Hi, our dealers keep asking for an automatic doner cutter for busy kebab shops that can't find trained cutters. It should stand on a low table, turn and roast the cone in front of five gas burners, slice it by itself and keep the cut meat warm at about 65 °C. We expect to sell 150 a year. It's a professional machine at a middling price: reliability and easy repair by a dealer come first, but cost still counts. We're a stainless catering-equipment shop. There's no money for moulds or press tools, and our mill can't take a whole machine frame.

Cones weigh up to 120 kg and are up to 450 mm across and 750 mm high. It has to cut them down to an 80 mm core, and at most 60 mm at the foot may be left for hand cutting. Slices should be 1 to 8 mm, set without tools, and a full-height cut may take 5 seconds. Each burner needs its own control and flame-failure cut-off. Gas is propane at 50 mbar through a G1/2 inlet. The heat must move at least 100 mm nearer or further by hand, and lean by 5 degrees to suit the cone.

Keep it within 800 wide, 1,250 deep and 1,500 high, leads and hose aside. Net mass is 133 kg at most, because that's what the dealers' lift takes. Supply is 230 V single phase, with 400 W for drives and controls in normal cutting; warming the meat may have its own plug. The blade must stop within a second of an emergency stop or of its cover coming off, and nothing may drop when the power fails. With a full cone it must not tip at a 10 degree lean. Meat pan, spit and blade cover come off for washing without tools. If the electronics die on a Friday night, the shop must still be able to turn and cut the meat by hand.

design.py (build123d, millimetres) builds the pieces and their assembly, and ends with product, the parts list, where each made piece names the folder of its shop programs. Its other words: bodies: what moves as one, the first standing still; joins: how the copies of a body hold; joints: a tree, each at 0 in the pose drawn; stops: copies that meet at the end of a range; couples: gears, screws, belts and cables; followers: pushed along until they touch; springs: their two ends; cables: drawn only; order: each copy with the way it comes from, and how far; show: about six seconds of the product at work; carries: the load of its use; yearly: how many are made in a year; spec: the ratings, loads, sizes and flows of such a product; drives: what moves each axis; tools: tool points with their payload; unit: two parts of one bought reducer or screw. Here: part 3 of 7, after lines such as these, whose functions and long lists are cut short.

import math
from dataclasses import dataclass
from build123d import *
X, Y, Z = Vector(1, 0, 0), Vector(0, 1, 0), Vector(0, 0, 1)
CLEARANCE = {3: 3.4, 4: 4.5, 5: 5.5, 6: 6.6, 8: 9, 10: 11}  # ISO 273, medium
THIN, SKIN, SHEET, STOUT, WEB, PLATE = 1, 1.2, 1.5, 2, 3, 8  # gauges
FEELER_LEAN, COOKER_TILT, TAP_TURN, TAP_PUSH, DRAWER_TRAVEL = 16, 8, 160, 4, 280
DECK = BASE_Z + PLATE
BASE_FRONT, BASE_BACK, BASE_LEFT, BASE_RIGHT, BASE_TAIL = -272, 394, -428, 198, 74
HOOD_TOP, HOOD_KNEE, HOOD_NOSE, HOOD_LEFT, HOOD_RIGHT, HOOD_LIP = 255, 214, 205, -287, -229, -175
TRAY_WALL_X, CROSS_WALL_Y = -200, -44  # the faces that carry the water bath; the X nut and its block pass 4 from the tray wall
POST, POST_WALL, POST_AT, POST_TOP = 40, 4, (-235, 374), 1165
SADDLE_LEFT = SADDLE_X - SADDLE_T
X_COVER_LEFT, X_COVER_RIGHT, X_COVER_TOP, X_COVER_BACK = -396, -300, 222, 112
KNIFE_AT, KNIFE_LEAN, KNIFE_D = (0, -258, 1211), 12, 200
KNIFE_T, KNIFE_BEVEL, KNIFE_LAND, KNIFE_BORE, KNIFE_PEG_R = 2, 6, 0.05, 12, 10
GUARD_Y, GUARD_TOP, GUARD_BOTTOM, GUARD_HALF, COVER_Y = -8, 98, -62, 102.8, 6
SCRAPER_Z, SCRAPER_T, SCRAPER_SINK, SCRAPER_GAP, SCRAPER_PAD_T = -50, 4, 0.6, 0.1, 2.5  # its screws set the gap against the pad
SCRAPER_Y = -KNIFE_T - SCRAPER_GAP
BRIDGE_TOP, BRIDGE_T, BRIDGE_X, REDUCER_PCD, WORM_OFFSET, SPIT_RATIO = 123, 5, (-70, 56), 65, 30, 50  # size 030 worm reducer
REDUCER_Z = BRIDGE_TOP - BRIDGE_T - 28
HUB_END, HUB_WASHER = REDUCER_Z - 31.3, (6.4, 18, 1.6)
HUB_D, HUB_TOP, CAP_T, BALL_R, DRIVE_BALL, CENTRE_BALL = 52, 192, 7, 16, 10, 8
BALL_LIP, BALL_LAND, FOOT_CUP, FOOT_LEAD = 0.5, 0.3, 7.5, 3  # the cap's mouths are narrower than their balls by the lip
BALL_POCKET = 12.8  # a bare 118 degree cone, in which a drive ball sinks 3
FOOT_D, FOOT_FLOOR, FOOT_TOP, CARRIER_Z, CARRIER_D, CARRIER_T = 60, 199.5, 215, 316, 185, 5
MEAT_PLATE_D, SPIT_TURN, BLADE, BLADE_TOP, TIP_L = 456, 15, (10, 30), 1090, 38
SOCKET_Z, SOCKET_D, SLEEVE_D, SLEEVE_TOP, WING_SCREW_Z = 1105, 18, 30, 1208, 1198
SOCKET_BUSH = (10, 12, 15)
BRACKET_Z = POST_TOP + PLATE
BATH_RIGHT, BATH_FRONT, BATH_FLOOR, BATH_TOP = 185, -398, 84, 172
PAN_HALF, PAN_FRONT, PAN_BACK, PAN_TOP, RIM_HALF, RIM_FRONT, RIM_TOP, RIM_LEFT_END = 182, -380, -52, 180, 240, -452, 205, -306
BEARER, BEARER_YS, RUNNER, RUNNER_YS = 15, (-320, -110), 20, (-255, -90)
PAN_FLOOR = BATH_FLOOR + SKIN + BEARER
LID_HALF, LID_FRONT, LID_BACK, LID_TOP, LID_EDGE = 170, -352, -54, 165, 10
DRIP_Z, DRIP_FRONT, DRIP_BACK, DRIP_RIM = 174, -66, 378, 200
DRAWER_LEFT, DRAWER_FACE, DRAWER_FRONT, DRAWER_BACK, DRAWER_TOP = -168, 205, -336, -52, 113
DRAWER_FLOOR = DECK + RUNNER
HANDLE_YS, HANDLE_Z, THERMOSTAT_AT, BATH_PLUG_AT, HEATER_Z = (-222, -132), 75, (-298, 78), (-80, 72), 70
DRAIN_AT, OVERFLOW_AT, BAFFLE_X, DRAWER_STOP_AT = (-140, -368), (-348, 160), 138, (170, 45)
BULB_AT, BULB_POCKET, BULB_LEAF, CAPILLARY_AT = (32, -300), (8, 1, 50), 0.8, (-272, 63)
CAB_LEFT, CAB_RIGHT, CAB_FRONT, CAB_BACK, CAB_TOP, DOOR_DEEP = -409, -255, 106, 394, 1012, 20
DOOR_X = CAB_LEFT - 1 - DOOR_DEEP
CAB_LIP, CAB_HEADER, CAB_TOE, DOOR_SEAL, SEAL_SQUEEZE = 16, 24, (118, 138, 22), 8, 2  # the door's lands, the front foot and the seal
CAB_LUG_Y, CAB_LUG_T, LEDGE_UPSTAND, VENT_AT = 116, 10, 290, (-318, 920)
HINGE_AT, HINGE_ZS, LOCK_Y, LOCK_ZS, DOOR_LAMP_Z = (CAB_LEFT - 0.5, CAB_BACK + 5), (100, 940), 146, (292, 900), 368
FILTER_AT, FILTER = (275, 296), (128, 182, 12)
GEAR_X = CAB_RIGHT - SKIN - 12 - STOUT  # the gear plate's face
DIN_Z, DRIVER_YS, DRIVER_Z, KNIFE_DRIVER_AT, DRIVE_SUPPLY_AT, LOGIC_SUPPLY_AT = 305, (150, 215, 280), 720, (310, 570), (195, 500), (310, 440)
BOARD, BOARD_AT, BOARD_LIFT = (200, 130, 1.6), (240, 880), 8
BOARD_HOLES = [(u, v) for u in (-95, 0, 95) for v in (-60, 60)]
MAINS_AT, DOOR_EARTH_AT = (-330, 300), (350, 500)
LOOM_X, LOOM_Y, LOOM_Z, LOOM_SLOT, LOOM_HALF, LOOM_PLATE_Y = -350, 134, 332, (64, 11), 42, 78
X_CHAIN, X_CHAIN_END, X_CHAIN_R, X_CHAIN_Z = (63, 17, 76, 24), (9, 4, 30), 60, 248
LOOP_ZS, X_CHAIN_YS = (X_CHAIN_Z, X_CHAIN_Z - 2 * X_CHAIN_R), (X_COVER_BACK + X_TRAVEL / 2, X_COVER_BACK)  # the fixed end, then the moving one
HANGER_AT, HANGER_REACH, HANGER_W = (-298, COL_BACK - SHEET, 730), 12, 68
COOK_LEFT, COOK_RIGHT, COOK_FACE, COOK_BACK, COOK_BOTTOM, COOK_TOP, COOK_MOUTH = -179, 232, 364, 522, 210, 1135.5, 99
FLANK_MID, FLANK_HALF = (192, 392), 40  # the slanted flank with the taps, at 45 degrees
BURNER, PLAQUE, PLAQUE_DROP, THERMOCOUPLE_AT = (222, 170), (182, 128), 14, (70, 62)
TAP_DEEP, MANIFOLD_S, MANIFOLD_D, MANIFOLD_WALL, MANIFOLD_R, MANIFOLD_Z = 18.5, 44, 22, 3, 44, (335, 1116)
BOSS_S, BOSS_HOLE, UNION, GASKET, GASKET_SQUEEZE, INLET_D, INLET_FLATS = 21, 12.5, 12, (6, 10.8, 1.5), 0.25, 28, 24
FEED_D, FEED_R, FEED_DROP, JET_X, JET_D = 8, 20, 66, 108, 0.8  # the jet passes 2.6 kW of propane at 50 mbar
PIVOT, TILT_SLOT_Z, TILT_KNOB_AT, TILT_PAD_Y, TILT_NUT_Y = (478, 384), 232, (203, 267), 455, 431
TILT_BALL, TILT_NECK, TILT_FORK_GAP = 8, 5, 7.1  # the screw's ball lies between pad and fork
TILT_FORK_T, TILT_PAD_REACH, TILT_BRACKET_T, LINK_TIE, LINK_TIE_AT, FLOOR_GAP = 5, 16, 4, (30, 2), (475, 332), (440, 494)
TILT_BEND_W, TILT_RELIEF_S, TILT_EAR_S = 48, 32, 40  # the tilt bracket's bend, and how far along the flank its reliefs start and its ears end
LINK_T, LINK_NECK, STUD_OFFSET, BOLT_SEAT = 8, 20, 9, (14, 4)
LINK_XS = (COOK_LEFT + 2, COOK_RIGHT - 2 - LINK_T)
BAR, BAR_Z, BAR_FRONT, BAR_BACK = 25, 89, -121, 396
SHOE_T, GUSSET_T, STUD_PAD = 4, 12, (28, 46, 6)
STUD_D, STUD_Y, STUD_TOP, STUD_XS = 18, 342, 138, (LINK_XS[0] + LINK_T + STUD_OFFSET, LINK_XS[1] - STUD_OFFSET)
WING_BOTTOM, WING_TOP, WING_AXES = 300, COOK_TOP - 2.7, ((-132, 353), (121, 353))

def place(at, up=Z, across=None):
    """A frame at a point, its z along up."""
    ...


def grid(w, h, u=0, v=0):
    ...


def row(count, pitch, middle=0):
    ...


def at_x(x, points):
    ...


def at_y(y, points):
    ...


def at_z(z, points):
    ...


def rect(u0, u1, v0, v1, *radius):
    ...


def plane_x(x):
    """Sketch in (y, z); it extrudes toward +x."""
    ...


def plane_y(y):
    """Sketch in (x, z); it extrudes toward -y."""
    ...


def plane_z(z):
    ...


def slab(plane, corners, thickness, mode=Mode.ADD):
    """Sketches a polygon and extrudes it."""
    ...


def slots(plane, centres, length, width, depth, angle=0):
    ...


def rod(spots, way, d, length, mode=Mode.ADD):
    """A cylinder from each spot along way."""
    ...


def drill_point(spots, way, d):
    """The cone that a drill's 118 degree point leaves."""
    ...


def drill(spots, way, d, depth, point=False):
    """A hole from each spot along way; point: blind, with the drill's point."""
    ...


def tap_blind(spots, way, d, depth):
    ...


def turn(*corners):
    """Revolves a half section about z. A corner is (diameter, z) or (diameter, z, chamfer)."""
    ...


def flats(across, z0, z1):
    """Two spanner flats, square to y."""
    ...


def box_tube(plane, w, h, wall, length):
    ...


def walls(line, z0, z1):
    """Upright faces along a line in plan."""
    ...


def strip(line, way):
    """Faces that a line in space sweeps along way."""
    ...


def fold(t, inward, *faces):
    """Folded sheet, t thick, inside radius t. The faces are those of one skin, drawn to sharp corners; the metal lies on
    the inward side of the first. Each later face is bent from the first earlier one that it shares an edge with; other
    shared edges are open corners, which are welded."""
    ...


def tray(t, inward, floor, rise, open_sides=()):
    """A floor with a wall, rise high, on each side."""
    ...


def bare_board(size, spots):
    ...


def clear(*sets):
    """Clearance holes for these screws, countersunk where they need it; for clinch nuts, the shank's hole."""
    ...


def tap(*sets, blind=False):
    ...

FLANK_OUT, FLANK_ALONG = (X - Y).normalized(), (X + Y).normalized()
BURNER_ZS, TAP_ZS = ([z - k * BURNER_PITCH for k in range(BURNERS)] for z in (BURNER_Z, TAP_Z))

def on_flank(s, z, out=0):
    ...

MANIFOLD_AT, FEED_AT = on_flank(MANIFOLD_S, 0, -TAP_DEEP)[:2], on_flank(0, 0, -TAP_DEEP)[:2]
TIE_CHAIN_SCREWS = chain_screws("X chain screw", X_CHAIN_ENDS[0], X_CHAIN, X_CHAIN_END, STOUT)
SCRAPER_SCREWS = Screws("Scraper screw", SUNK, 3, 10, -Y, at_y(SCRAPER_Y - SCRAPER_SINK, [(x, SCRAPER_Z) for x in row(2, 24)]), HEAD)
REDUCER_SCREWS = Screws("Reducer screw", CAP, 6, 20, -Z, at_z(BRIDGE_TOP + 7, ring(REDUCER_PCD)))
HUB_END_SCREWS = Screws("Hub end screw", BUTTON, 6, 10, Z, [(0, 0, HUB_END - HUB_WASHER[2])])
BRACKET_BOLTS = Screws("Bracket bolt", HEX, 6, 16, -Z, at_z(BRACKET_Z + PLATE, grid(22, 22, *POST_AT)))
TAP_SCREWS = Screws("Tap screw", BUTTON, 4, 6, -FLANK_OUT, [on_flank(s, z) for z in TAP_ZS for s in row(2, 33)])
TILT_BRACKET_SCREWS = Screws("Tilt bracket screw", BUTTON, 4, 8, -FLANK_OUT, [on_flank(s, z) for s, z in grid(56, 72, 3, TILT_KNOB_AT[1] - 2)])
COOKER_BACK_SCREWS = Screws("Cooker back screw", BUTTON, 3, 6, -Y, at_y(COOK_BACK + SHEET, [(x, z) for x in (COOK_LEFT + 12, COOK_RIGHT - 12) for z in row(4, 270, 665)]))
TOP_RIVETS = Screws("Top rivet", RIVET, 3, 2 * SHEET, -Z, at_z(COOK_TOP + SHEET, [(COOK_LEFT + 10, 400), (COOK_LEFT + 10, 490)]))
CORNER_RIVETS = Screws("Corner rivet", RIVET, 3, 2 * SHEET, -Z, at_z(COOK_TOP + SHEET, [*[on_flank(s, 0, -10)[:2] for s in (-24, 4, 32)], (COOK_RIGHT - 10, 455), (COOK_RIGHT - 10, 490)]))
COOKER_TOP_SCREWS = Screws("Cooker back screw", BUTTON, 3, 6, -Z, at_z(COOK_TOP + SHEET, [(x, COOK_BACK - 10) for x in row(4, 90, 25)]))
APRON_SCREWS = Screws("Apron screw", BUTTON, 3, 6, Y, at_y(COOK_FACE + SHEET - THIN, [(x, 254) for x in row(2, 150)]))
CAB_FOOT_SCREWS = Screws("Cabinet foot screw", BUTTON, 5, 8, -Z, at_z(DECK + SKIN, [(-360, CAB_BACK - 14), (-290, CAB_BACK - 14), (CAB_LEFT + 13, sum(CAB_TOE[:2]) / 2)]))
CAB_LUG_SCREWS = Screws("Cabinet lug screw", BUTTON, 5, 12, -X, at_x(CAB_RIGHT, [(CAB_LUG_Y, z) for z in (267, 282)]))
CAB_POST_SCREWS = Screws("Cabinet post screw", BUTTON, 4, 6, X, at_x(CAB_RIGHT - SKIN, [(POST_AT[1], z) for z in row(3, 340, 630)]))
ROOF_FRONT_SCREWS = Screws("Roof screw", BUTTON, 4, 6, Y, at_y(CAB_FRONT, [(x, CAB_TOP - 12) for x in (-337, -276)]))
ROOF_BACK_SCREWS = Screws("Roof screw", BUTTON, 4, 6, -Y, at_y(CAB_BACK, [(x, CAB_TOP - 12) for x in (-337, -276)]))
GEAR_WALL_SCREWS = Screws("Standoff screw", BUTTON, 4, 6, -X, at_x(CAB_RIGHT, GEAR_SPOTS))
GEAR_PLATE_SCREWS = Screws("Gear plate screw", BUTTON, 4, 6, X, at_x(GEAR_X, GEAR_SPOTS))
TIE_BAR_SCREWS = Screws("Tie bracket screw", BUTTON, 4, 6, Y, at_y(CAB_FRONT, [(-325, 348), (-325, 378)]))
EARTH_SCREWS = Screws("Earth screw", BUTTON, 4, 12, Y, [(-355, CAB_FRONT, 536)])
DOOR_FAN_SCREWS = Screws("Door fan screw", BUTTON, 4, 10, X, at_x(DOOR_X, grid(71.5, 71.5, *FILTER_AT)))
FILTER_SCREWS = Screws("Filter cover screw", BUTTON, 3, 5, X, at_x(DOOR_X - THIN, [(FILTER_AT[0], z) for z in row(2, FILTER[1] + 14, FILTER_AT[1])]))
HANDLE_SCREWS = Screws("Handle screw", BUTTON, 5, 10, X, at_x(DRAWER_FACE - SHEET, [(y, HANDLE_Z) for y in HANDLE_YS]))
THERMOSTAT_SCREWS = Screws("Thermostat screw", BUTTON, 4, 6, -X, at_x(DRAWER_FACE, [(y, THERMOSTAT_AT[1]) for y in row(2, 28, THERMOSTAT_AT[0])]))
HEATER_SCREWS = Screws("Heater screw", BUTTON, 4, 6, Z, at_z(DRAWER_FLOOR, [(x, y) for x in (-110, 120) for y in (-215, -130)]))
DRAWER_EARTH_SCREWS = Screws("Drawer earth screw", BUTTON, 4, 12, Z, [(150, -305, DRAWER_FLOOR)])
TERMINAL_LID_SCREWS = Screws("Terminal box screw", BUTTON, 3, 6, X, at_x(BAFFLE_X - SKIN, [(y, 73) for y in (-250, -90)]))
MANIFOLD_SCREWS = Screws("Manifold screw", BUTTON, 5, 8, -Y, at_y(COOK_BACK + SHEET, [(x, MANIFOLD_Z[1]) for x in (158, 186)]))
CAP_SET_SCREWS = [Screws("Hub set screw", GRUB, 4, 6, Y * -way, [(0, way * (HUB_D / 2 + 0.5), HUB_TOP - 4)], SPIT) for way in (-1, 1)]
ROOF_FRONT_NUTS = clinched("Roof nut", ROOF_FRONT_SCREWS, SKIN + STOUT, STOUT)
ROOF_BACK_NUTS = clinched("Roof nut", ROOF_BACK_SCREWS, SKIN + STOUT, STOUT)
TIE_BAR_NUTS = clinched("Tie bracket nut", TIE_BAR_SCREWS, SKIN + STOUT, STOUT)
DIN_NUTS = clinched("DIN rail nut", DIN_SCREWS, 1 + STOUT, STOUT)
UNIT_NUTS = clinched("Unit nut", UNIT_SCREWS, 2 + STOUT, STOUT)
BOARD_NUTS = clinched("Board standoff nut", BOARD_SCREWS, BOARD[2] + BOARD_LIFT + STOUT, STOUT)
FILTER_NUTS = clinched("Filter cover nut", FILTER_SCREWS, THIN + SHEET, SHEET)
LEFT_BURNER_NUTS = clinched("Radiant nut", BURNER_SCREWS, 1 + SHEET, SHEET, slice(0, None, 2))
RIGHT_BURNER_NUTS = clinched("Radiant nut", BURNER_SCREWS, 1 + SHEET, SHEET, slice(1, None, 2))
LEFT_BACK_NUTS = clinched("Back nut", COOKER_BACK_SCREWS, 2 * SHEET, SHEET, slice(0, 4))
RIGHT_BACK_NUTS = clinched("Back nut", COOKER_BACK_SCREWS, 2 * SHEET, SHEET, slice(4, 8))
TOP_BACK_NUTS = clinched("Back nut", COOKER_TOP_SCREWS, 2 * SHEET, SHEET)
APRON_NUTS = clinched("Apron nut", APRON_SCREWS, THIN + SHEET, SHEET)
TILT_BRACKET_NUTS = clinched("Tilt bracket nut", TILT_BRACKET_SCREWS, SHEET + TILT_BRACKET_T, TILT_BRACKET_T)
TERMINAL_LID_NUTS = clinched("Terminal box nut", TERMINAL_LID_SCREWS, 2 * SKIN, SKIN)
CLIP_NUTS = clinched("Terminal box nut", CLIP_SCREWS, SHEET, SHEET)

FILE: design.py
def make_knife():
    with BuildPart() as knife:
        turn((KNIFE_BORE, 0), (KNIFE_D, 0), (KNIFE_D, -KNIFE_LAND), (KNIFE_D - 2 * KNIFE_BEVEL, -KNIFE_T), (KNIFE_BORE, -KNIFE_T))
        drill([(KNIFE_PEG_R, 0, 0)], -Z, 3.3, KNIFE_T)
    return knife.part


def make_knife_screw():
    """20 x 11.7, with two holes for the pin spanner."""
    with BuildPart() as screw:
        turn((0, -8), (6, -8, 0.6), (6, -1.5), (4.6, -1.5), (4.6, 0), (20, 0), (20, 3.7, 1), (0, 3.7))
        drill([(x, 0, 0) for x in row(2, 12)], Z, 3, 3.7)
    return screw.part


def make_scraper():
    """Wipes the knife's back."""
    with BuildPart() as scraper:
        slab(plane_y(SCRAPER_Y), [(-20, SCRAPER_Z + 8, 2), (-20, SCRAPER_Z - 8), (0, SCRAPER_Z - 26, 3), (20, SCRAPER_Z - 8), (20, SCRAPER_Z + 8, 2)], SCRAPER_T)
        drill(SCRAPER_SCREWS.spots, -Y, CLEARANCE[3], SCRAPER_T)
        with Locations(*[place((x, SCRAPER_Y, z), -Y) for x, _, z in SCRAPER_SCREWS.spots]):
            Cone(3.36 + SCRAPER_SINK, 0, 3.36 + SCRAPER_SINK, align=(Align.CENTER, Align.CENTER, Align.MIN), mode=Mode.SUBTRACT)
    return scraper.part


def make_scraper_pad():
    # Presses the scraper against its screws' heads, and is drawn unsqueezed. It is closed-cell silicone sponge
    with BuildPart() as pad:
        slab(plane_y(GUARD_Y + SCRAPER_PAD_T), rect(-20, 20, SCRAPER_Z - 8, SCRAPER_Z + 8, 2), SCRAPER_PAD_T)
        drill(at_y(GUARD_Y, [(x, z) for x, _, z in SCRAPER_SCREWS.spots]), Y, CLEARANCE[3], SCRAPER_PAD_T)
    return pad.part


# ============================================================================================================= spit
LOWER_BEARING_Z, THRUST_BEARING_Z, THRUST_BEARING_H, HUB_SEAL_Z, HUB_Z = 128, 146, 13.25, 161, 172
HUB_SHAFT, KEY_L, KEY_W, KEY_DEEP, BALL_GROOVE = 14, 30, 4.97, 3, (14, 8.7, 3.5)  # keyseat 5 P9
CAP_TOP = HUB_TOP + CAP_T
CENTRE_BALL_Z, DRIVE_BALL_Z, HUB_PIP = CAP_TOP - 1.8, HUB_TOP + DRIVE_BALL / 2, HUB_TOP + 3.5
CARRIER_TOP = CARRIER_Z + CARRIER_T


def make_spit_bridge():
    left, right = BRIDGE_X
    with BuildPart() as bridge:
        fold(BRIDGE_T, X, *strip(at_y(CROSS_WALL_Y + WEB + 1, [(left, DECK), (left, BRIDGE_TOP), (right, BRIDGE_TOP), (right, DECK)]), Y * 84))
        drill([(0, 0, BRIDGE_TOP)], -Z, 44.4, BRIDGE_T)
        clear(REDUCER_SCREWS)
    return bridge.part


def make_hub_housing():
    """The hub comes with its seal and cone on."""
    top = HUB_SEAL_Z + 7
    with BuildPart() as housing:
        turn((31, BRIDGE_TOP - 4, 0.4), (44, BRIDGE_TOP - 4, 0.8), (44, BRIDGE_TOP), (80, BRIDGE_TOP, 0.5), (80, BRIDGE_TOP + 7, 0.5), (52, BRIDGE_TOP + 7), (52, top, 0.5),
             (39.95, top, 0.8), (39.95, THRUST_BEARING_Z), (34.99, THRUST_BEARING_Z, 0.5), (34.99, LOWER_BEARING_Z), (31, LOWER_BEARING_Z))  # 40 R7, 35 M7
        clear(REDUCER_SCREWS)
    return housing.part


def make_hub():
    """Shaft and head in one. The drive balls sink into its cones when the cap is turned by 90 degrees; their middles stay 2 inside the cap, which rolls them out again up 31 degrees."""
    shoulder, skirt = THRUST_BEARING_Z + THRUST_BEARING_H, HUB_TOP - 8
    with BuildPart() as hub:
        turn((0, HUB_END), (HUB_SHAFT - 0.02, HUB_END, 0.8), (HUB_SHAFT - 0.02, BRIDGE_TOP), (17.01, BRIDGE_TOP, 0.8), (17.01, shoulder), (25, shoulder, 0.6), (25, HUB_Z), (HUB_D, HUB_Z, 0.5), (HUB_D, skirt, 0.3),
             (HUB_D - 6, skirt), (HUB_D - 6, HUB_TOP, 0.5), (14, HUB_TOP), (14, HUB_PIP, 0.5), (0, HUB_PIP))
        drill([(0, 0, HUB_PIP)], -Z, CENTRE_BALL + 0.2, 0.5, point=True)
        drill_point([(x, 0, HUB_TOP) for x in row(2, 2 * BALL_R)], -Z, BALL_POCKET)
        for side in (-1, 1):  # the cap's set screws drive through these
            drill([(0, side * (HUB_D / 2 - 3), HUB_TOP - 4)], Y * -side, 4.1, 2.2, point=True)
        tap(HUB_END_SCREWS, blind=True)
        slots(plane_x(HUB_SHAFT / 2 - KEY_DEEP), [(0, REDUCER_Z)], KEY_L, KEY_W, KEY_DEEP + 1, 90)  # DIN 6885 keyseat
    return hub.part


def make_hub_cap():
    """Goes on over all three balls, and keeps them in."""
    land, spots = CAP_TOP - BALL_LAND, [(0, y, HUB_TOP) for y in row(2, 2 * BALL_R)]
    with BuildPart() as cap:
        turn((14.2, HUB_TOP), (HUB_D - 5.9, HUB_TOP), (HUB_D - 5.9, HUB_TOP - 7.8, 0.3), (HUB_D, HUB_TOP - 7.8, 0.3), (HUB_D, CAP_TOP, FOOT_LEAD),
             (CENTRE_BALL - BALL_LIP, CAP_TOP), (CENTRE_BALL - BALL_LIP, land), (CENTRE_BALL + 0.2, land - 0.4), (CENTRE_BALL + 0.2, HUB_PIP + 0.2), (14.2, HUB_PIP + 0.2))
        drill(spots, Z, DRIVE_BALL + 0.2, land - HUB_TOP - 0.2, point=True)
        drill(spots, Z, DRIVE_BALL - BALL_LIP, CAP_T)
        tap(*CAP_SET_SCREWS)
    return cap.part


def make_spit_foot():
    """Its flared cup finds the hub from 6 mm aside. It stands on the centre ball; its two grooves take the drive balls."""
    with BuildPart() as foot:
        turn((0, FOOT_FLOOR), (HUB_D + 0.4, FOOT_FLOOR), (HUB_D + 0.4, FOOT_FLOOR - FOOT_CUP, FOOT_LEAD), (FOOT_D, FOOT_FLOOR - FOOT_CUP, 0.3), (FOOT_D, FOOT_TOP), (FOOT_D - 4.2, FOOT_TOP), (FOOT_D - 4.2, FOOT_TOP + 5, 0.8), (0, FOOT_TOP + 5))
        drill([(0, 0, FOOT_FLOOR)], Z, 6.8, 0.32, point=True)
        slots(plane_z(FOOT_FLOOR), [(0, y) for y in row(2, 2 * BALL_R)], *BALL_GROOVE, 90)
    return foot.part


def make_foot_tube():
    with BuildPart() as tube:
        turn((FOOT_D - 4, FOOT_TOP), (FOOT_D, FOOT_TOP), (FOOT_D, CARRIER_Z), (FOOT_D - 4, CARRIER_Z))
    return tube.part


def make_carrier_plate():
    w, h = BLADE[0] / 2 + 0.1, BLADE[1] / 2 + 0.1
    with BuildPart() as plate:
        rod([(0, 0, CARRIER_Z)], Z, CARRIER_D, CARRIER_T)
        slab(plane_z(CARRIER_Z), rect(-w, w, -h, h), CARRIER_T, Mode.SUBTRACT)
    return plate.part


def make_spit_blade():
    half = BLADE[1] / 2
    with BuildPart() as blade:
        slab(plane_x(-BLADE[0] / 2), [(-half, CARRIER_Z - 6), (half, CARRIER_Z - 6), (half, BLADE_TOP - 24), (7, BLADE_TOP), (-7, BLADE_TOP), (-half, BLADE_TOP - 24)], BLADE[0])
    return blade.part


def make_spit_tip():
    with BuildPart() as tip:
        turn((0, 0), (SOCKET_BUSH[0] - 0.1, 0, 0.8), (SOCKET_BUSH[0] - 0.1, TIP_L - 7), (2, TIP_L), (0, TIP_L))
    return tip.part


def make_meat_plate():
    w, h, r = BLADE[0] / 2 + 0.3, BLADE[1] / 2 + 0.3, MEAT_PLATE_D / 2
    with BuildPart() as plate:
        rod([(0, 0, CARRIER_TOP)], Z, MEAT_PLATE_D, WEB)
        slab(plane_z(CARRIER_TOP), [(w, h), (-w, h), (-w, -h), (-8, -h - 14), (-10, -r - 1), (10, -r - 1), (8, -h - 14), (w, -h)], WEB, Mode.SUBTRACT)
        fillet(plate.edges().filter_by(Axis.Z).filter_by(lambda e: e.center().Y < 5 - r), 6)
        drill([(0, r - 14, CARRIER_TOP)], Z, 8, WEB)  # to hang it up
    return plate.part


def make_spit_bracket():
    (x, y), half = POST_AT, 22
    with BuildPart() as bracket:
        slab(plane_z(BRACKET_Z), [(17, -17, 16), (17, 17, 16), (-82, 17, 12), (x + half, 280, 30), (x + half, y + half, 4), (x - half, y + half, 4), (x - half, 272, 30), (-106, -17, 24)], PLATE)
        drill([(0, 0, BRACKET_Z)], Z, 23.2, PLATE)
        clear(BRACKET_BOLTS)
    return bracket.part


def make_socket_sleeve():
    seat = BRACKET_Z + PLATE
    with BuildPart() as sleeve:
        turn((SOCKET_D, BRACKET_Z, 0.3), (23, BRACKET_Z, 0.5), (23, seat), (SLEEVE_D, seat), (SLEEVE_D, SLEEVE_TOP, 0.8), (SOCKET_D, SLEEVE_TOP, 0.5))
        drill([(0, 0, WING_SCREW_Z)], X, 6, SLEEVE_D)
    return sleeve.part


def make_spit_socket():
    """Is lowered over the spit's tip."""
    neck = SLEEVE_TOP + 10
    with BuildPart() as socket:
        turn((0, SOCKET_Z), (SOCKET_D - 0.1, SOCKET_Z, 1), (SOCKET_D - 0.1, neck), (22, neck), (30, neck + 14), (30, neck + 17, 1), (0, neck + 17))
        drill([(0, 0, SOCKET_Z)], Z, 10.5, 32, point=True)
        drill([(0, 0, SOCKET_Z)], Z, SOCKET_BUSH[1] - 0.05, SOCKET_BUSH[2])
    return socket.part


# ============================================================================================================ trays
def make_water_bath():
    with BuildPart() as bath:
        tray(SKIN, Z, at_z(BATH_FLOOR, rect(TRAY_WALL_X, BATH_RIGHT, BATH_FRONT, CROSS_WALL_Y)), BATH_TOP - BATH_FLOOR)
        drill([(*DRAIN_AT, BATH_FLOOR)], Z, 14.2, SKIN)
        slots(plane_x(TRAY_WALL_X), [OVERFLOW_AT], 70, 8, SKIN)  # overflows on the side away from the heater's terminals
    return bath.part


def make_drain_boss():
    with BuildPart() as boss:
        turn((10, -8), (20, -8, 0.5), (20, 0), (14, 0), (14, SKIN, 0.3), (10, SKIN))  # M10 x 1
    return boss.part


def make_pan_bearer():
    with BuildPart() as bearer:
        box_tube(Plane.YZ.offset(-160), BEARER, BEARER, SHEET, 320)
    return bearer.part


def make_bath_tab():
    with BuildPart() as tab:
        fold(SHEET, -Y, *strip(at_x(-16, [(BATH_FRONT, 170), (BATH_FRONT, 158), (BATH_FRONT - 10, 158)]), X * 20))
    return tab.part


def make_meat_pan():
    """Stands in the water bath; its flared rim catches the slices."""
    low, tab = LID_TOP - 1, Z * 10

    def inner(side, y):
        return side * PAN_HALF, y, PAN_TOP

    def outer(side, y):
        return side * RIM_HALF, y, RIM_TOP

    def mitre(side):
        """The rim's welded corners are blunted."""
        return tuple(Vector(inner(side, PAN_FRONT)) * 0.07 + Vector(outer(side, RIM_FRONT)) * 0.93)

    def side_wall(side, *split):
        return at_x(side * PAN_HALF, [(PAN_FRONT, PAN_FLOOR), (PAN_BACK, PAN_FLOOR), (PAN_BACK, low), (PAN_BACK, PAN_TOP), *split, (PAN_FRONT, PAN_TOP)])

    def end_tab(side, y):
        a, b = Vector(inner(side, y)), Vector(outer(side, y))
        up = Y.cross(b - a).normalized() * -side * tab.length
        return strip([tuple(a), tuple(b)], up)[0]

    with BuildPart() as pan:
        fold(THIN, Z, at_z(PAN_FLOOR, rect(-PAN_HALF, PAN_HALF, PAN_FRONT, PAN_BACK)), side_wall(-1, (RIM_LEFT_END, PAN_TOP)), side_wall(1),
             at_y(PAN_FRONT, rect(-PAN_HALF, PAN_HALF, PAN_FLOOR, PAN_TOP)), at_y(PAN_BACK, rect(-PAN_HALF, PAN_HALF, PAN_FLOOR, low)),
             [inner(-1, PAN_FRONT), inner(1, PAN_FRONT), mitre(1), *[(side * (RIM_HALF - 11), RIM_FRONT, RIM_TOP, 14) for side in (1, -1)], mitre(-1)],
             *[[inner(side, PAN_FRONT), inner(side, end), outer(side, end), (*outer(side, RIM_FRONT + 11), 14), mitre(side)] for side, end in ((-1, RIM_LEFT_END), (1, PAN_BACK))],
             end_tab(-1, RIM_LEFT_END), end_tab(1, PAN_BACK))
    return pan.part


def make_lid_ledge():
    with BuildPart() as ledge:
        fold(SKIN, -Z, *strip(at_y(-140, [(-18, 0), (0, 0), (0, -14)]), Y * 280))
    return ledge.part


def make_strainer():
    middle = (PAN_FRONT + PAN_BACK) / 2
    with BuildPart() as strainer:
        tray(THIN, -Z, at_z(PAN_FLOOR + THIN + 14, rect(-160, 160, PAN_FRONT + 6, PAN_BACK - 6)), 14)
        slots(plane_z(PAN_FLOOR + 14), [(x, y) for x in row(5, 58) for y in row(11, 26, middle)], 42, 4, THIN)
    return strainer.part


def make_pan_lid():
    with BuildPart() as lid:
        tray(THIN, -Z, at_z(LID_TOP, rect(-LID_HALF, LID_HALF, LID_FRONT, LID_BACK)), LID_EDGE)
        slots(plane_z(LID_TOP - THIN), [(4, LID_FRONT + 22)], 38, 10, THIN)
    return lid.part


def make_drip_tray():
    """Lies under spit and cooker, and drains over its lip into the meat pan."""
    start = CROSS_WALL_Y + 2
    left, right = at_z(DRIP_Z, [(-160, start), (-138, DRIP_BACK)]), at_z(DRIP_Z, [(176, start), (162, DRIP_BACK)])
    lip = at_z(DRIP_Z, [(left[0][0], DRIP_FRONT), (right[0][0], DRIP_FRONT)])
    left_side, right_side = strip(left, Vector(-22, 0, 18))[0], strip(right, Vector(46, 0, DRIP_RIM - DRIP_Z))[0]
    with BuildPart() as drip:
        fold(THIN, Z, [*lip, *right, *left[::-1]], left_side, right_side, [left[1], right[1], right_side[2], left_side[2]], *strip(lip, Z * -8))
        drill([(0, 0, DRIP_Z)], Z, 62.2, THIN)
    return drip.part


def make_tray_collar():
    with BuildPart() as collar:
        turn((58, 0, 0.3), (62, 0, 0.3), (62, THIN), (65, THIN), (65, 6, 0.8), (58, 6, 0.5))
    return collar.part


DRAWER_STEP, DRAWER_LOW = BAR_FRONT - 6, BAR_Z - 1.5  # the face passes under the cooker's side bar
TERMINAL_LID_TOP, EAVE_X = BATH_FLOOR - 2, BATH_RIGHT + 1
DRAWER_WALL_TOP = TERMINAL_LID_TOP - SKIN
HEATER_YS = [y for _, y, _ in HEATER_SCREWS.spots[:2]]


def make_heater_drawer():
    """Slides under the water bath."""
    right, top, heel = DRAWER_FACE - SHEET, DRAWER_WALL_TOP, BASE_FRONT - 4
    floor = [(DRAWER_LEFT, DRAWER_FRONT), (right, DRAWER_FRONT), (right, DRAWER_BACK), (DRAWER_LEFT, DRAWER_BACK), (DRAWER_LEFT, heel)]
    with BuildPart() as drawer:
        fold(SKIN, Z, at_z(DRAWER_FLOOR, floor), *walls(floor[:2], DRAWER_FLOOR, top), *walls(floor[2:4], DRAWER_FLOOR, top),
             *strip(at_y(DRAWER_FRONT, [(DRAWER_LEFT, DRAWER_FLOOR), (DRAWER_LEFT, 40), (DRAWER_LEFT - 12, 40)]), Y * (heel - DRAWER_FRONT)))
        drill(at_z(DRAWER_FLOOR, grid(260, 240, -15, (DRAWER_FRONT + DRAWER_BACK) / 2)), Z, 6, SKIN)  # spilt water drains
        clear(HEATER_SCREWS, DRAWER_EARTH_SCREWS)
    return drawer.part


def make_drawer_end():
    """Keeps fingers from the heater."""
    with BuildPart() as end:
        slab(plane_x(DRAWER_LEFT + 4), rect(DRAWER_FRONT + SKIN, DRAWER_BACK - SKIN, DRAWER_FLOOR + SKIN, DRAWER_WALL_TOP, 2), SKIN)
    return end.part


def make_heat_baffle():
    """The inner wall of the terminal box."""
    with BuildPart() as baffle:
        slab(plane_x(BAFFLE_X), rect(DRAWER_FRONT + SKIN, DRAWER_BACK - SKIN, DRAWER_FLOOR + SKIN, DRAWER_WALL_TOP - SKIN, 2), SKIN)
        slots(plane_x(BAFFLE_X), [(y, HEATER_Z + 10.5) for y in HEATER_YS], 30, 9, SKIN, 90)
        slots(plane_x(BAFFLE_X), [(CAPILLARY_AT[0], CAPILLARY_AT[1] + 13.5)], 30, 3, SKIN, 90)
        clear(TERMINAL_LID_NUTS)
    return baffle.part


def make_terminal_cover():
    """Roofs the low end of the terminal box, and laps over the drawer's rear wall.."""
    back = DRAWER_BACK + SHEET
    with BuildPart() as cover:
        fold(SKIN, -Y, *strip(at_x(EAVE_X, [(DRAWER_STEP, DRAWER_TOP - SHEET), (DRAWER_STEP, DRAWER_LOW), (back, DRAWER_LOW), (back, DRAWER_WALL_TOP - 6)]), X * (DRAWER_FACE - 2 * SHEET - EAVE_X)))
    return cover.part


def make_terminal_lid():
    """Is screwed over all that is live. Its upstand is tucked under the face's flange, so water from the bath's wall runs off.."""
    left, right, step, high, low = BAFFLE_X - SKIN, EAVE_X + 0.5, DRAWER_STEP - SHEET, DRAWER_TOP - SHEET - 0.2, DRAWER_LOW - SKIN - 0.2
    ends, front, back = (DRAWER_FRONT + 6, DRAWER_BACK - 6), DRAWER_FRONT, DRAWER_BACK
    top = [(left, front), (right, front), (right, back), (left, back), (left, ends[1]), (left, ends[0])]
    upstand = [(front, TERMINAL_LID_TOP), (back, TERMINAL_LID_TOP), (back, low), (step, low), (step, high), (front, high)]
    with BuildPart() as lid:
        fold(SKIN, -Z, at_z(TERMINAL_LID_TOP, top), at_x(right, upstand), at_x(left, rect(*ends, HEATER_Z - 4, TERMINAL_LID_TOP)))
        slots(plane_x(left), [(y, HEATER_Z - 5.5) for y in HEATER_YS], 20, 9, SKIN, 90)
        clear(TERMINAL_LID_SCREWS)
    return lid.part


BULB_Z = BATH_FLOOR - BULB_POCKET[0] / 2


def make_bulb_spring():
    """Presses the thermostat's bulb up against the bath's floor, well away from the heater.."""
    (x, y), floor, seat = BULB_AT, DRAWER_FLOOR + SKIN, BATH_FLOOR - BULB_POCKET[0] - BULB_LEAF
    with BuildPart() as spring:
        fold(BULB_LEAF, Z, *strip(at_y(y - 10, [(x + 80, floor), (x + 64, floor), (x + 10, seat), (x - 8, seat)]), Y * 20))
    return spring.part


def make_bulb_pocket():
    d, wall, length = BULB_POCKET
    with BuildPart() as pocket:
        turn((d - 2 * wall, -length / 2), (d, -length / 2), (d, length / 2), (d - 2 * wall, length / 2))
    return pocket.part


def make_drawer_guide():
    """Runs beside a runner."""
    x, z = DRAWER_STOP_AT
    with BuildPart() as guide:
        slab(plane_y(WEB / 2), rect(-130, 186, -17, 0), WEB)
        slots(plane_y(WEB / 2), [(x - DRAWER_TRAVEL / 2 + 1, z - DRAWER_FLOOR)], DRAWER_TRAVEL + 8, 6.4, WEB)
    return guide.part


def make_drawer_face():
    front, back, step, inner, low = DRAWER_FRONT - 2, DRAWER_BACK + 2, DRAWER_STEP, EAVE_X, 38
    face = [(front, low), (back, low), (back, DRAWER_LOW), (step, DRAWER_LOW), (step, DRAWER_TOP), (front, DRAWER_TOP), (front, DRAWER_FLOOR)]
    with BuildPart() as panel:
        fold(SHEET, -X, at_x(DRAWER_FACE, face), at_z(DRAWER_TOP, rect(inner, DRAWER_FACE, front, step)), at_y(front, rect(inner, DRAWER_FACE, DRAWER_FLOOR, DRAWER_TOP)), at_z(low, rect(DRAWER_FACE, DRAWER_FACE + 14, front, back)),
             at_x(DRAWER_FACE + 14, rect(front, back, low, low + 6)))
        drill([(DRAWER_FACE, *THERMOSTAT_AT)], -X, 9, SHEET)
        drill([(DRAWER_FACE, *BATH_PLUG_AT)], -X, 16.3, SHEET)
        clear(HANDLE_SCREWS, THERMOSTAT_SCREWS, CLIP_NUTS)
    return panel.part


# ========================================================================================================== cabinet
CAB_SILL = HOOD_TOP + 2
BOARD_PLUGS = {name: (u, v) for v, plugs in (
    (56, {"supply": -84, "X": -66, "Y": -41, "spit": -17, "knife": 17, "safety": 37, "door": 55, "drive supply": 70, "fan": 83}),
    (-56, {"panel": -82, "keypad": -52, "arm": -19, "Y top": 15, "Y plate": 30, "Y bottom": 45, "X home": 60, "X end": 75})) for name, u in plugs.items()}


def make_cabinet():
    """Front, right and back in one; the X cover runs in under its front. The door's seal lies on its lips, and the front lip ends in a screwed foot."""
    tunnel, tunnel_top, (toe_front, toe_back, toe) = X_COVER_LEFT - 6, X_COVER_TOP + 5, CAB_TOE
    hem = DECK + 4  # the lips' bends end above the feet, so that the punch passes them
    front = [(CAB_RIGHT, CAB_SILL), (CAB_RIGHT, CAB_TOP), (CAB_LEFT, CAB_TOP), (CAB_LEFT, hem), (tunnel, hem), (tunnel, tunnel_top), (SADDLE_LEFT - 3, tunnel_top), (SADDLE_LEFT - 3, 244), (HOOD_LEFT - 2, 244), (HOOD_LEFT - 2, CAB_SILL)]
    foot, front_foot = [(CAB_LEFT + 14, DECK), (CAB_RIGHT - 14, DECK)], [(toe_front, DECK), (toe_back, DECK)]
    back = [(CAB_RIGHT, CAB_SILL), (CAB_RIGHT, CAB_TOP), (CAB_LEFT, CAB_TOP), (CAB_LEFT, hem), (CAB_LEFT, DECK), *foot, (CAB_RIGHT, DECK)]
    front_lip = [(CAB_FRONT, hem), (toe_front, hem), *front_foot, (toe_back, tunnel_top), (CAB_FRONT + CAB_LIP, CAB_SILL), (CAB_FRONT + CAB_LIP, CAB_TOP), (CAB_FRONT, CAB_TOP)]
    with BuildPart() as cabinet:
        fold(SKIN, -X, at_x(CAB_RIGHT, rect(CAB_FRONT, CAB_BACK, CAB_SILL, CAB_TOP)), at_y(CAB_FRONT, front), at_y(CAB_BACK, back),
             at_x(CAB_LEFT, front_lip), at_x(CAB_LEFT, rect(CAB_BACK - CAB_LIP, CAB_BACK, hem, CAB_TOP)), *strip(at_y(CAB_BACK, foot), Y * -24), *strip(at_x(CAB_LEFT, front_foot), X * toe))
        drill(at_y(CAB_BACK, [MAINS_AT]), -Y, 16.3, SKIN)
        slots(plane_y(CAB_BACK), [(x, z) for x in row(2, 52, VENT_AT[0]) for z in row(6, 12, VENT_AT[1])], 40, 5, SKIN)  # the air's way out
        clear(CAB_FOOT_SCREWS, CAB_POST_SCREWS, CAB_LUG_SCREWS, ROOF_FRONT_SCREWS, ROOF_BACK_SCREWS, GEAR_WALL_SCREWS, TIE_BAR_SCREWS, EARTH_SCREWS)
    return cabinet.part


def make_vent_hood():
    """Keeps drips out of the cabinet's air slots."""
    (x, z), deep = VENT_AT, 14
    with BuildPart() as hood:
        tray(THIN, -Y, at_y(CAB_BACK + deep, rect(x - 52, x + 52, z - 42, z + 40)), deep, open_sides=(0,))
    return hood.part


def make_cabinet_roof():
    """Its screws set it in place, and it is seam-welded all round; its left flange carries the door's seal across the top."""
    top, front, back, left, right = CAB_TOP + STOUT, CAB_FRONT + SKIN, CAB_BACK - SKIN, CAB_LEFT + 4, CAB_RIGHT - 4
    near, far = CAB_FRONT + CAB_LIP + 0.2, CAB_BACK - CAB_LIP - 0.2
    roof = [(CAB_LEFT, front), (left, front), (right, front), (CAB_RIGHT, front), (CAB_RIGHT, back), (right, back), (left, back), (CAB_LEFT, back), (CAB_LEFT, far), (CAB_LEFT, near)]
    with BuildPart() as lid:
        fold(STOUT, -Z, at_z(top, roof), *[at_y(y, rect(left, right, CAB_TOP - 20, top)) for y in (front, back)], at_x(CAB_LEFT, rect(near, far, top - CAB_HEADER, top)))
        clear(ROOF_FRONT_NUTS, ROOF_BACK_NUTS)
    return lid.part


def make_cabinet_door():
    y, z = FILTER_AT
    with BuildPart() as door:
        tray(SHEET, X, at_x(DOOR_X, rect(CAB_FRONT, CAB_BACK, DECK + 3, CAB_TOP)), DOOR_DEEP)
        drill(at_x(DOOR_X, [(LOCK_Y, v) for v in (*LOCK_ZS, DOOR_LAMP_Z)]), X, 19.3, SHEET)
        drill([(DOOR_X, y, z)], X, 76, SHEET)
        drill([(DOOR_X, *DOOR_EARTH_AT)], X, 4, SHEET)  # for the flush earth stud
        clear(DOOR_FAN_SCREWS, FILTER_NUTS)
    return door.part


def make_filter_cover():
    (y, z), (w, h, deep) = FILTER_AT, FILTER
    face = rect(y - w / 2, y + w / 2, z - h / 2, z + h / 2)
    x = DOOR_X - deep
    with BuildPart() as cover:
        fold(THIN, X, at_x(x, face), *strip(at_x(x, face[1:3]), X * (deep - THIN)), *strip(at_x(x, face[::3]), X * (deep - THIN)),
             *[f for side in (-1, 1) for f in strip(at_y(y - w / 2, [(x, z + side * h / 2), (DOOR_X - THIN, z + side * h / 2), (DOOR_X - THIN, z + side * (h / 2 + 13))]), Y * w)])
        slots(plane_x(x), [(u, v) for u in row(4, 25, y) for v in row(8, 15, z)], 15, 6, THIN)
        clear(FILTER_SCREWS)
    return cover.part

def make_gear_plate():
    with BuildPart() as plate:
        slab(plane_x(GEAR_X), rect(CAB_FRONT + 19, CAB_BACK - 38, DIN_Z - 30, CAB_TOP - 28, 5), STOUT)
        for y in row(2, 95, BOARD_AT[0]):  # air for the board's underside
            slab(plane_x(GEAR_X), rect(y - 36, y + 36, BOARD_AT[1] - 48, BOARD_AT[1] + 48, 10), STOUT, Mode.SUBTRACT)
        clear(GEAR_PLATE_SCREWS, DIN_NUTS, UNIT_NUTS, BOARD_NUTS)
    return plate.part


def make_tie_bracket():
    """Grips the cables where they leave for the X axis."""
    drop, shelf = LOOM_Y + 14, LOOP_ZS[0] + X_CHAIN[3] / 2
    with BuildPart() as bracket:
        section = [(CAB_FRONT + SKIN, LOOM_Z + 58), (CAB_FRONT + SKIN, LOOM_Z), (drop, LOOM_Z), (drop, shelf), (X_CHAIN_YS[0], shelf)]
        fold(STOUT, Y, *strip(at_x(LOOM_X - LOOM_HALF, section), X * 2 * LOOM_HALF))
        slots(plane_z(LOOM_Z), [(LOOM_X, LOOM_Y)], *LOOM_SLOT, STOUT)
        clear(TIE_BAR_NUTS, TIE_CHAIN_SCREWS)
    return bracket.part


def make_cable_hanger():
    """The arm's cables are tied in its slot, above the fixed end of the Y chain.."""
    with BuildPart() as hanger:
        fold(STOUT, -Y, *strip(at_x(-HANGER_W / 2, [(0, -20), (0, 0), (-HANGER_REACH - 8, 0)]), X * HANGER_W))
        slots(plane_z(-STOUT), [(0, -HANGER_REACH)], HANGER_W - 6, 8, STOUT)
    return hanger.part


def make_main_board():
    return bare_board(BOARD, BOARD_HOLES)


# =========================================================================================================== cooker
FLANK = [(FLANK_MID[0] + side * FLANK_HALF, FLANK_MID[1] + side * FLANK_HALF) for side in (-1, 1)]
COOK_RETURN, COOK_FLANGE, TOP_SEAM, TOP_FRONT = 24, 20, 134, 343
SILL_TOP, APRON_Z, PRONG_Y = BURNER_ZS[-1] - BURNER[1] / 2 - 1, 238, 346
RIGHT_WING = [(109, 350), (160, 323), (166, 334)]
LEFT_WING = [(-121, 345), (-152, 343), (-198, 320), (-214, 288)]


def tilt_seats(x):
    """The pivot's hole and the arc slot that ends the tilt, through a side wall from x."""
    radius = PIVOT[1] - TILT_SLOT_Z
    drill([(x, *PIVOT)], X, 10.2, SHEET)
    with BuildSketch(plane_x(x)) as slot:
        SlotArc(Edge.make_circle(radius, Plane((*PIVOT, 0)), -90 + 0.04, -90 + COOKER_TILT - 0.04), 6.2)
    extrude(slot.sketch, amount=SHEET, dir=X, mode=Mode.SUBTRACT)


def make_cooker_jamb():
    """Carries the radiants' right edges, and meets the flank square."""
    with BuildPart() as jamb:
        fold(SHEET, Y, *walls([(COOK_MOUTH, COOK_FACE), (FLANK[0][0] + FLANK[0][1] - COOK_FACE, COOK_FACE), FLANK[0]], COOK_BOTTOM, COOK_TOP))
        clear(RIGHT_BURNER_NUTS)
    return jamb.part


def make_cooker_right():
    line = [tuple(Vector(FLANK[0]) + FLANK_ALONG * SHEET)[:2], FLANK[1]]
    side = at_x(COOK_RIGHT, [(FLANK[1][1], COOK_BOTTOM), (COOK_BACK, COOK_BOTTOM), (COOK_BACK, 1090), (COOK_BACK, COOK_TOP), (FLANK[1][1], COOK_TOP)])
    flank_lip = [*at_z(COOK_TOP, line), on_flank(44, COOK_TOP, -COOK_FLANGE), on_flank(-34, COOK_TOP, -COOK_FLANGE)]
    side_lip = at_z(COOK_TOP, [FLANK[1], (COOK_RIGHT, COOK_BACK), (COOK_RIGHT - COOK_FLANGE, COOK_BACK - COOK_FLANGE), (COOK_RIGHT - COOK_FLANGE, FLANK[1][1] + 13)])
    with BuildPart() as shell:
        fold(SHEET, -FLANK_OUT, *walls(line, COOK_BOTTOM, COOK_TOP), side, at_y(COOK_BACK, rect(COOK_RIGHT - COOK_RETURN, COOK_RIGHT, COOK_BOTTOM, 1090)), flank_lip, side_lip)
        drill([on_flank(0, z) for z in TAP_ZS], -FLANK_OUT, 12, SHEET)
        flank = Plane(on_flank(0, 0, -SHEET), x_dir=FLANK_ALONG, z_dir=FLANK_OUT)
        slots(flank, [(16, TILT_KNOB_AT[1])], 22, 12, SHEET)
        for z in TAP_ZS:  # the pointers over the knobs
            slab(flank, [(0, z + 35), (7, z + 44), (3, z + 44), (3, z + 51), (-3, z + 51), (-3, z + 44), (-7, z + 44)], SHEET, Mode.SUBTRACT)
        tilt_seats(COOK_RIGHT - SHEET)
        clear(TAP_SCREWS, TILT_BRACKET_SCREWS, CORNER_RIVETS, RIGHT_BACK_NUTS)
    return shell.part


def make_cooker_left():
    line = [(-COOK_MOUTH, COOK_FACE), (COOK_LEFT, COOK_FACE), (COOK_LEFT, COOK_BACK), (COOK_LEFT + COOK_RETURN, COOK_BACK)]
    front, side, back = walls(line, COOK_BOTTOM, COOK_TOP)
    lip = at_z(COOK_TOP, [line[1], line[2], (COOK_LEFT + COOK_FLANGE, COOK_BACK - COOK_FLANGE), (COOK_LEFT + COOK_FLANGE, COOK_FACE + COOK_FLANGE)])
    with BuildPart() as shell:
        fold(SHEET, X, side, front, back, lip)
        tilt_seats(COOK_LEFT)
        clear(TOP_RIVETS, LEFT_BURNER_NUTS, LEFT_BACK_NUTS)
    return shell.part


def make_cooker_floor():
    """The gap behind it lets the burners' air in, and the links with their tie.."""
    front, left, right = COOK_FACE + SHEET, COOK_LEFT + 12, COOK_RIGHT - 12
    floor = [(left, front), (TOP_SEAM - 4, front), (155, front), *[on_flank(s, 0, -SHEET)[:2] for s in (-30, 38)], (right, FLOOR_GAP[0]), (left, FLOOR_GAP[0])]
    with BuildPart() as pan:
        fold(SHEET, Z, at_z(COOK_BOTTOM, floor), at_y(front, rect(left, TOP_SEAM - 4, COOK_BOTTOM, SILL_TOP)))
        clear(APRON_NUTS)
    return pan.part


def make_cooker_sill():
    """Joins the side shells at the back."""
    left, back = COOK_LEFT + 12, COOK_BACK - SHEET
    with BuildPart() as sill:
        fold(SHEET, Z, *strip(at_x(left, [(FLOOR_GAP[1], COOK_BOTTOM), (back, COOK_BOTTOM), (back, COOK_BOTTOM + 24)]), X * (COOK_RIGHT - 12 - left)))
    return sill.part


def make_cooker_back():
    """The gas train's service panel: only screws hold it, and its flange slides out from under the tops."""
    skin, left, right = COOK_BACK + SHEET, COOK_LEFT + COOK_RETURN + 4, MANIFOLD_AT[0] - 22
    face = [(COOK_LEFT, COOK_BOTTOM), (COOK_RIGHT, COOK_BOTTOM), (COOK_RIGHT, COOK_TOP), (right, COOK_TOP), (left, COOK_TOP), (COOK_LEFT, COOK_TOP)]
    with BuildPart() as back:
        fold(SHEET, -Y, at_y(skin, face), at_z(COOK_TOP, rect(left, right, COOK_BACK - COOK_FLANGE, skin)))
        slots(plane_y(skin), [(x, z) for x in row(3, 96, 16) for middle in (330, 1040) for z in row(5, 18, middle)], 80, 8, SHEET)
        drill([(MANIFOLD_AT[0], skin, MANIFOLD_Z[1])], -Y, INLET_D + 2, SHEET)
        clear(MANIFOLD_SCREWS, COOKER_BACK_SCREWS, TOP_BACK_NUTS)
    return back.part


def make_cooker_top():
    back = COOK_BACK + SHEET
    with BuildPart() as top:
        slab(plane_z(COOK_TOP), [(COOK_LEFT, COOK_FACE, 3), (-150, TOP_FRONT, 3), (TOP_SEAM - 0.5, TOP_FRONT, 3), (TOP_SEAM - 0.5, back), (COOK_LEFT, back, 3)], SHEET)
        drill(at_z(COOK_TOP, WING_AXES), Z, 6.2, SHEET)
        clear(TOP_RIVETS, COOKER_TOP_SCREWS)
    return top.part


def make_cooker_corner_top():
    back = COOK_BACK + SHEET
    with BuildPart() as top:
        slab(plane_z(COOK_TOP), [(TOP_SEAM + 0.5, COOK_FACE), (*FLANK[0], 3), (*FLANK[1], 3), (COOK_RIGHT, back, 3), (TOP_SEAM + 0.5, back)], SHEET)
        clear(CORNER_RIVETS, COOKER_TOP_SCREWS)
    return top.part


def make_apron():
    """Leads fat from the radiants' foot into the drip tray."""
    half, face = COOK_MOUTH - 1, COOK_FACE + SHEET
    section = [(face, SILL_TOP - 6), (face, APRON_Z), (PRONG_Y - 8, APRON_Z)]
    toe = (PRONG_Y - 66, DRIP_RIM + 6)
    with BuildPart() as apron:
        fold(THIN, -Y, *strip(at_x(-half, section), X * 2 * half), [(-half, *section[2]), (half, *section[2]), (half + 30, *toe, 4), (-half - 30, *toe, 4)])
        clear(APRON_SCREWS)
    return apron.part


def make_cover_prongs():
    """Hold the loose cover while the radiants are cleaned round."""
    z, top = APRON_Z + THIN, 322
    prongs = [p for x in (17, -43) for p in ((x + 6, z + 34), (x + 3, top, 2), (x - 3, top, 2), (x - 6, z + 34))]
    with BuildPart() as plate:
        fold(STOUT, Y, at_y(PRONG_Y, [(-60, z), (34, z), (34, z + 34), *prongs, (-60, z + 34)]), at_z(z, rect(-60, 34, PRONG_Y, PRONG_Y + 14)))
    return plate.part


def wing(line, axis):
    """A folded wing, with a tab at each end for its pivot pins."""
    a, b = Vector(*line[0]), Vector(*line[1])
    way, pivot = (b - a).normalized(), Vector(*axis)
    foot = a + way * (pivot - a).dot(way)
    back = (pivot - foot).normalized()
    root = [tuple(foot + way * s)[:2] for s in (-6.5, 6.5)]
    tips = [tuple(pivot + way * s + back * 6)[:2] + (4,) for s in (6.5, -6.5)]
    first = [*at_z(WING_BOTTOM, [line[0], *root, line[1]]), *at_z(WING_TOP, [line[1], *root[::-1], line[0]])]
    with BuildPart() as sheet:
        fold(SKIN, back, first, *walls(line[1:], WING_BOTTOM, WING_TOP), *[at_z(z, root + tips) for z in (WING_BOTTOM, WING_TOP)])
        drill([(*axis, WING_BOTTOM)], Z, 4.1, WING_TOP - WING_BOTTOM)
    return sheet.part


def make_left_wing():
    return wing(LEFT_WING, WING_AXES[0])


def make_right_wing():
    return wing(RIGHT_WING, WING_AXES[1])


def make_wing_pin():
    with BuildPart() as pin:
        turn((0, -2.5), (4, -2.5, 0.4), (4, 0), (11, 0), (11, 2, 0.3), (6, 2), (6, 9, 1), (0, 9))
    return pin.part


def make_wing_stud():
    """The lower pivot."""
    with BuildPart() as stud:
        turn((0, -2.5), (4, -2.5, 0.4), (4, 0), (11, 0), (11, 2, 0.3), (6, 2), (6, 3.5), (4.6, 3.5), (4.6, 4.7), (6, 4.7), (6, 12, 0.6), (0, 12))
    return stud.part


def make_wing_bracket():
    reach = WING_AXES[0][1] - COOK_FACE
    with BuildPart() as bracket:
        fold(STOUT, -Y, at_y(0, rect(-8, 8, -70, 0)), at_z(0, [(-8, 0), (8, 0), (8, reach - 7, 3), (-8, reach - 7, 3)]))
        drill([(0, reach, 0)], -Z, 6.2, STOUT)
    return bracket.part


def make_tilt_bracket():
    """Carries the nut of the tilt screw; an ear on each side of the bend holds a clinch nut."""
    x, z = TILT_KNOB_AT
    corner, middle = (TILT_NUT_Y - FLANK_MID[1]) * math.sqrt(2) - SHEET, z - 2
    bend, relief = TILT_BEND_W / 2, TILT_BEND_W / 2 + TILT_BRACKET_T
    half = [(corner, bend), (TILT_RELIEF_S, bend), (TILT_RELIEF_S, relief), (TILT_EAR_S, relief), (TILT_EAR_S, 45), (-34, 45)]
    face = [on_flank(s, middle + side * v, -SHEET) for side in (1, -1) for s, v in half[::side]]
    with BuildPart() as bracket:
        fold(TILT_BRACKET_T, -FLANK_OUT, face, [face[-1], face[0], (x - 14, TILT_NUT_Y, middle + bend, 3), (x - 14, TILT_NUT_Y, middle - bend, 3)])
        slots(Plane(on_flank(0, 0, -SHEET - TILT_BRACKET_T), x_dir=FLANK_ALONG, z_dir=FLANK_OUT), [(18, z)], 22, 12, TILT_BRACKET_T)
        drill([(x, TILT_NUT_Y, z)], -Y, CLEARANCE[10], TILT_BRACKET_T)
        clear(TILT_BRACKET_NUTS)
    return bracket.part


def tube_path(start, first, second, radius, end):
    """Centre line of a tube with one square bend."""
    corner = Vector(start) + first
    with BuildLine() as path:
        FilletPolyline(Vector(start), corner, corner + second * end, radius=radius)
    return path.line


def bent_tube(d, wall, start, first, second, radius, end):
    with BuildSketch(Plane(Vector(start), z_dir=first)) as section:
        Circle(d / 2)
        Circle(d / 2 - wall, mode=Mode.SUBTRACT)
    sweep(section.sketch, tube_path(start, first, second, radius, end))


MANIFOLD_END, FEED_START, INLET_COLLAR = COOK_BACK + 6, 14, (4, 12)
GAS_THREAD, GAS_PITCH = 20.955, 1.814  # G1/2, ISO 228


def make_manifold():
    low, high = MANIFOLD_Z
    with BuildPart() as manifold:
        bent_tube(MANIFOLD_D, MANIFOLD_WALL, (*MANIFOLD_AT, low), Z * (high - low), Y, MANIFOLD_R, MANIFOLD_END - MANIFOLD_AT[1])
        drill([(*MANIFOLD_AT, z) for z in TAP_ZS], -FLANK_ALONG, BOSS_HOLE, MANIFOLD_D)
    return manifold.part


def make_tap_boss():
    """Is welded into the manifold all round."""
    with BuildPart() as boss:
        turn((GASKET[0], 0), (UNION, 0, 0.6), (UNION, 6.5), (UNION - 1.6, 6.5), (UNION - 1.6, 8.5), (BOSS_HOLE - 0.1, 8.5), (BOSS_HOLE - 0.1, 16, 0.4), (GASKET[0], 16))
    return boss.part


def make_manifold_bracket():
    """Takes the hose's pull and torque into the cooker's back."""
    x, z = MANIFOLD_AT[0], MANIFOLD_Z[1]
    with BuildPart() as bracket:
        slab(plane_y(COOK_BACK), rect(x - 62, x + 16, z - 18, z + 15, 4), WEB)
        drill([(x, COOK_BACK, z)], -Y, MANIFOLD_D + 0.3, WEB)
        tap(MANIFOLD_SCREWS)
    return bracket.part


def make_manifold_plug():
    bore = MANIFOLD_D - 2 * MANIFOLD_WALL
    with BuildPart() as plug:
        turn((0, -4), (MANIFOLD_D, -4, 0.8), (MANIFOLD_D, 0), (bore - 0.2, 0), (bore - 0.2, 4, 0.8), (0, 4))
    return plug.part


def make_gas_inlet():
    """G1/2 nipple, ISO 228, with flats to hold against."""
    bore = MANIFOLD_D - 2 * MANIFOLD_WALL
    with BuildPart() as inlet:
        turn((12, -4), (bore - 0.2, -4, 0.5), (bore - 0.2, 0), (MANIFOLD_D, 0), (MANIFOLD_D, INLET_COLLAR[0]), *[(INLET_D, z, 0.5) for z in INLET_COLLAR],
             (18, INLET_COLLAR[1]), (18, 16), (GAS_THREAD, 16), (GAS_THREAD, 28, 1.2), (12, 28))
        flats(INLET_FLATS, *INLET_COLLAR)
    return inlet.part


def make_feed_pipe():
    """From a tap's outlet to its radiant's injector."""
    with BuildPart() as pipe:
        bent_tube(FEED_D, 1, (0, 0, -FEED_START), Z * (FEED_START - FEED_DROP), -X, FEED_R, FEED_AT[0] - JET_X)
    return pipe.part


def make_cooker_link():
    y, z = PIVOT
    with BuildPart() as link:
        slab(Plane.YZ, [(STUD_Y - 20, STUD_TOP), (404, STUD_TOP, 12), (y + 12, 204, 30), (y + 17, z + 17, 16), (y - 17, z + 17, 16), (446, 208, 8), (410, 198, 14), (368, STUD_TOP + LINK_NECK, 12), (STUD_Y - 20, STUD_TOP + LINK_NECK, 4)], LINK_T)
        drill([(0, y, z)], X, 8, LINK_T)
        drill([(0, y, TILT_SLOT_Z)], X, 5, LINK_T)
    return link.part


def make_link_foot():
    with BuildPart() as foot:
        slab(Plane.XY, [(-12, -20, 6), (STUD_OFFSET, -20), (STUD_OFFSET, 20), (-12, 20, 6)], LINK_T)
        drill([(0, 0, 0)], Z, CLEARANCE[8], LINK_T)
        drill([(0, 0, LINK_T)], -Z, *BOLT_SEAT)
    return foot.part


def make_tilt_pad():
    x, z = TILT_KNOB_AT
    with BuildPart() as pad:
        slab(plane_y(TILT_PAD_Y + LINK_T), [(x - TILT_PAD_REACH, z - 20), (LINK_XS[1], z - 20), (LINK_XS[1], z + 20), (x - TILT_PAD_REACH, z + 20, 4)], LINK_T)
    return pad.part


def make_tilt_fork():
    """Stands before the tilt screw's ball, so the screw holds the cooker both ways.."""
    (x, z), front = TILT_KNOB_AT, TILT_PAD_Y - TILT_FORK_GAP - TILT_FORK_T
    left = x - TILT_PAD_REACH - TILT_FORK_T
    with BuildPart() as fork:
        fold(TILT_FORK_T, Y, *walls([(x + 12, front), (left, front), (left, front + 30)], z - 20, z + 14))
        slots(plane_y(front + TILT_FORK_T), [(x, z + 11)], 30, TILT_NECK + 0.4, TILT_FORK_T, 90)
    return fork.part


def make_link_tie():
    """A torsion tube between the links: it hands half of the tilt screw's couple to the left one.."""
    (d, wall), length = LINK_TIE, LINK_XS[1] - LINK_XS[0] - LINK_T
    with BuildPart() as tie:
        turn((d - 2 * wall, 0), (d, 0), (d, length), (d - 2 * wall, length))
        drill([(0, -d / 2, length / 2)], Y, 3.5, 2 * wall)  # vents it for welding
    return tie.part


def make_link_stud():
    height = STUD_TOP - BAR_Z - BAR - STUD_PAD[2]
    with BuildPart() as stud:
        turn((0, 0), (STUD_D, 0, 0.8), (STUD_D, height, 0.5), (0, height))
        tap_blind([(0, 0, height)], -Z, 8, 10.5)
    return stud.part


def make_stud_pad():
    w, h, t = STUD_PAD
    with BuildPart() as pad:
        slab(Plane.XY, rect(-w / 2, w / 2, -h / 2, h / 2, 3), t)
    return pad.part
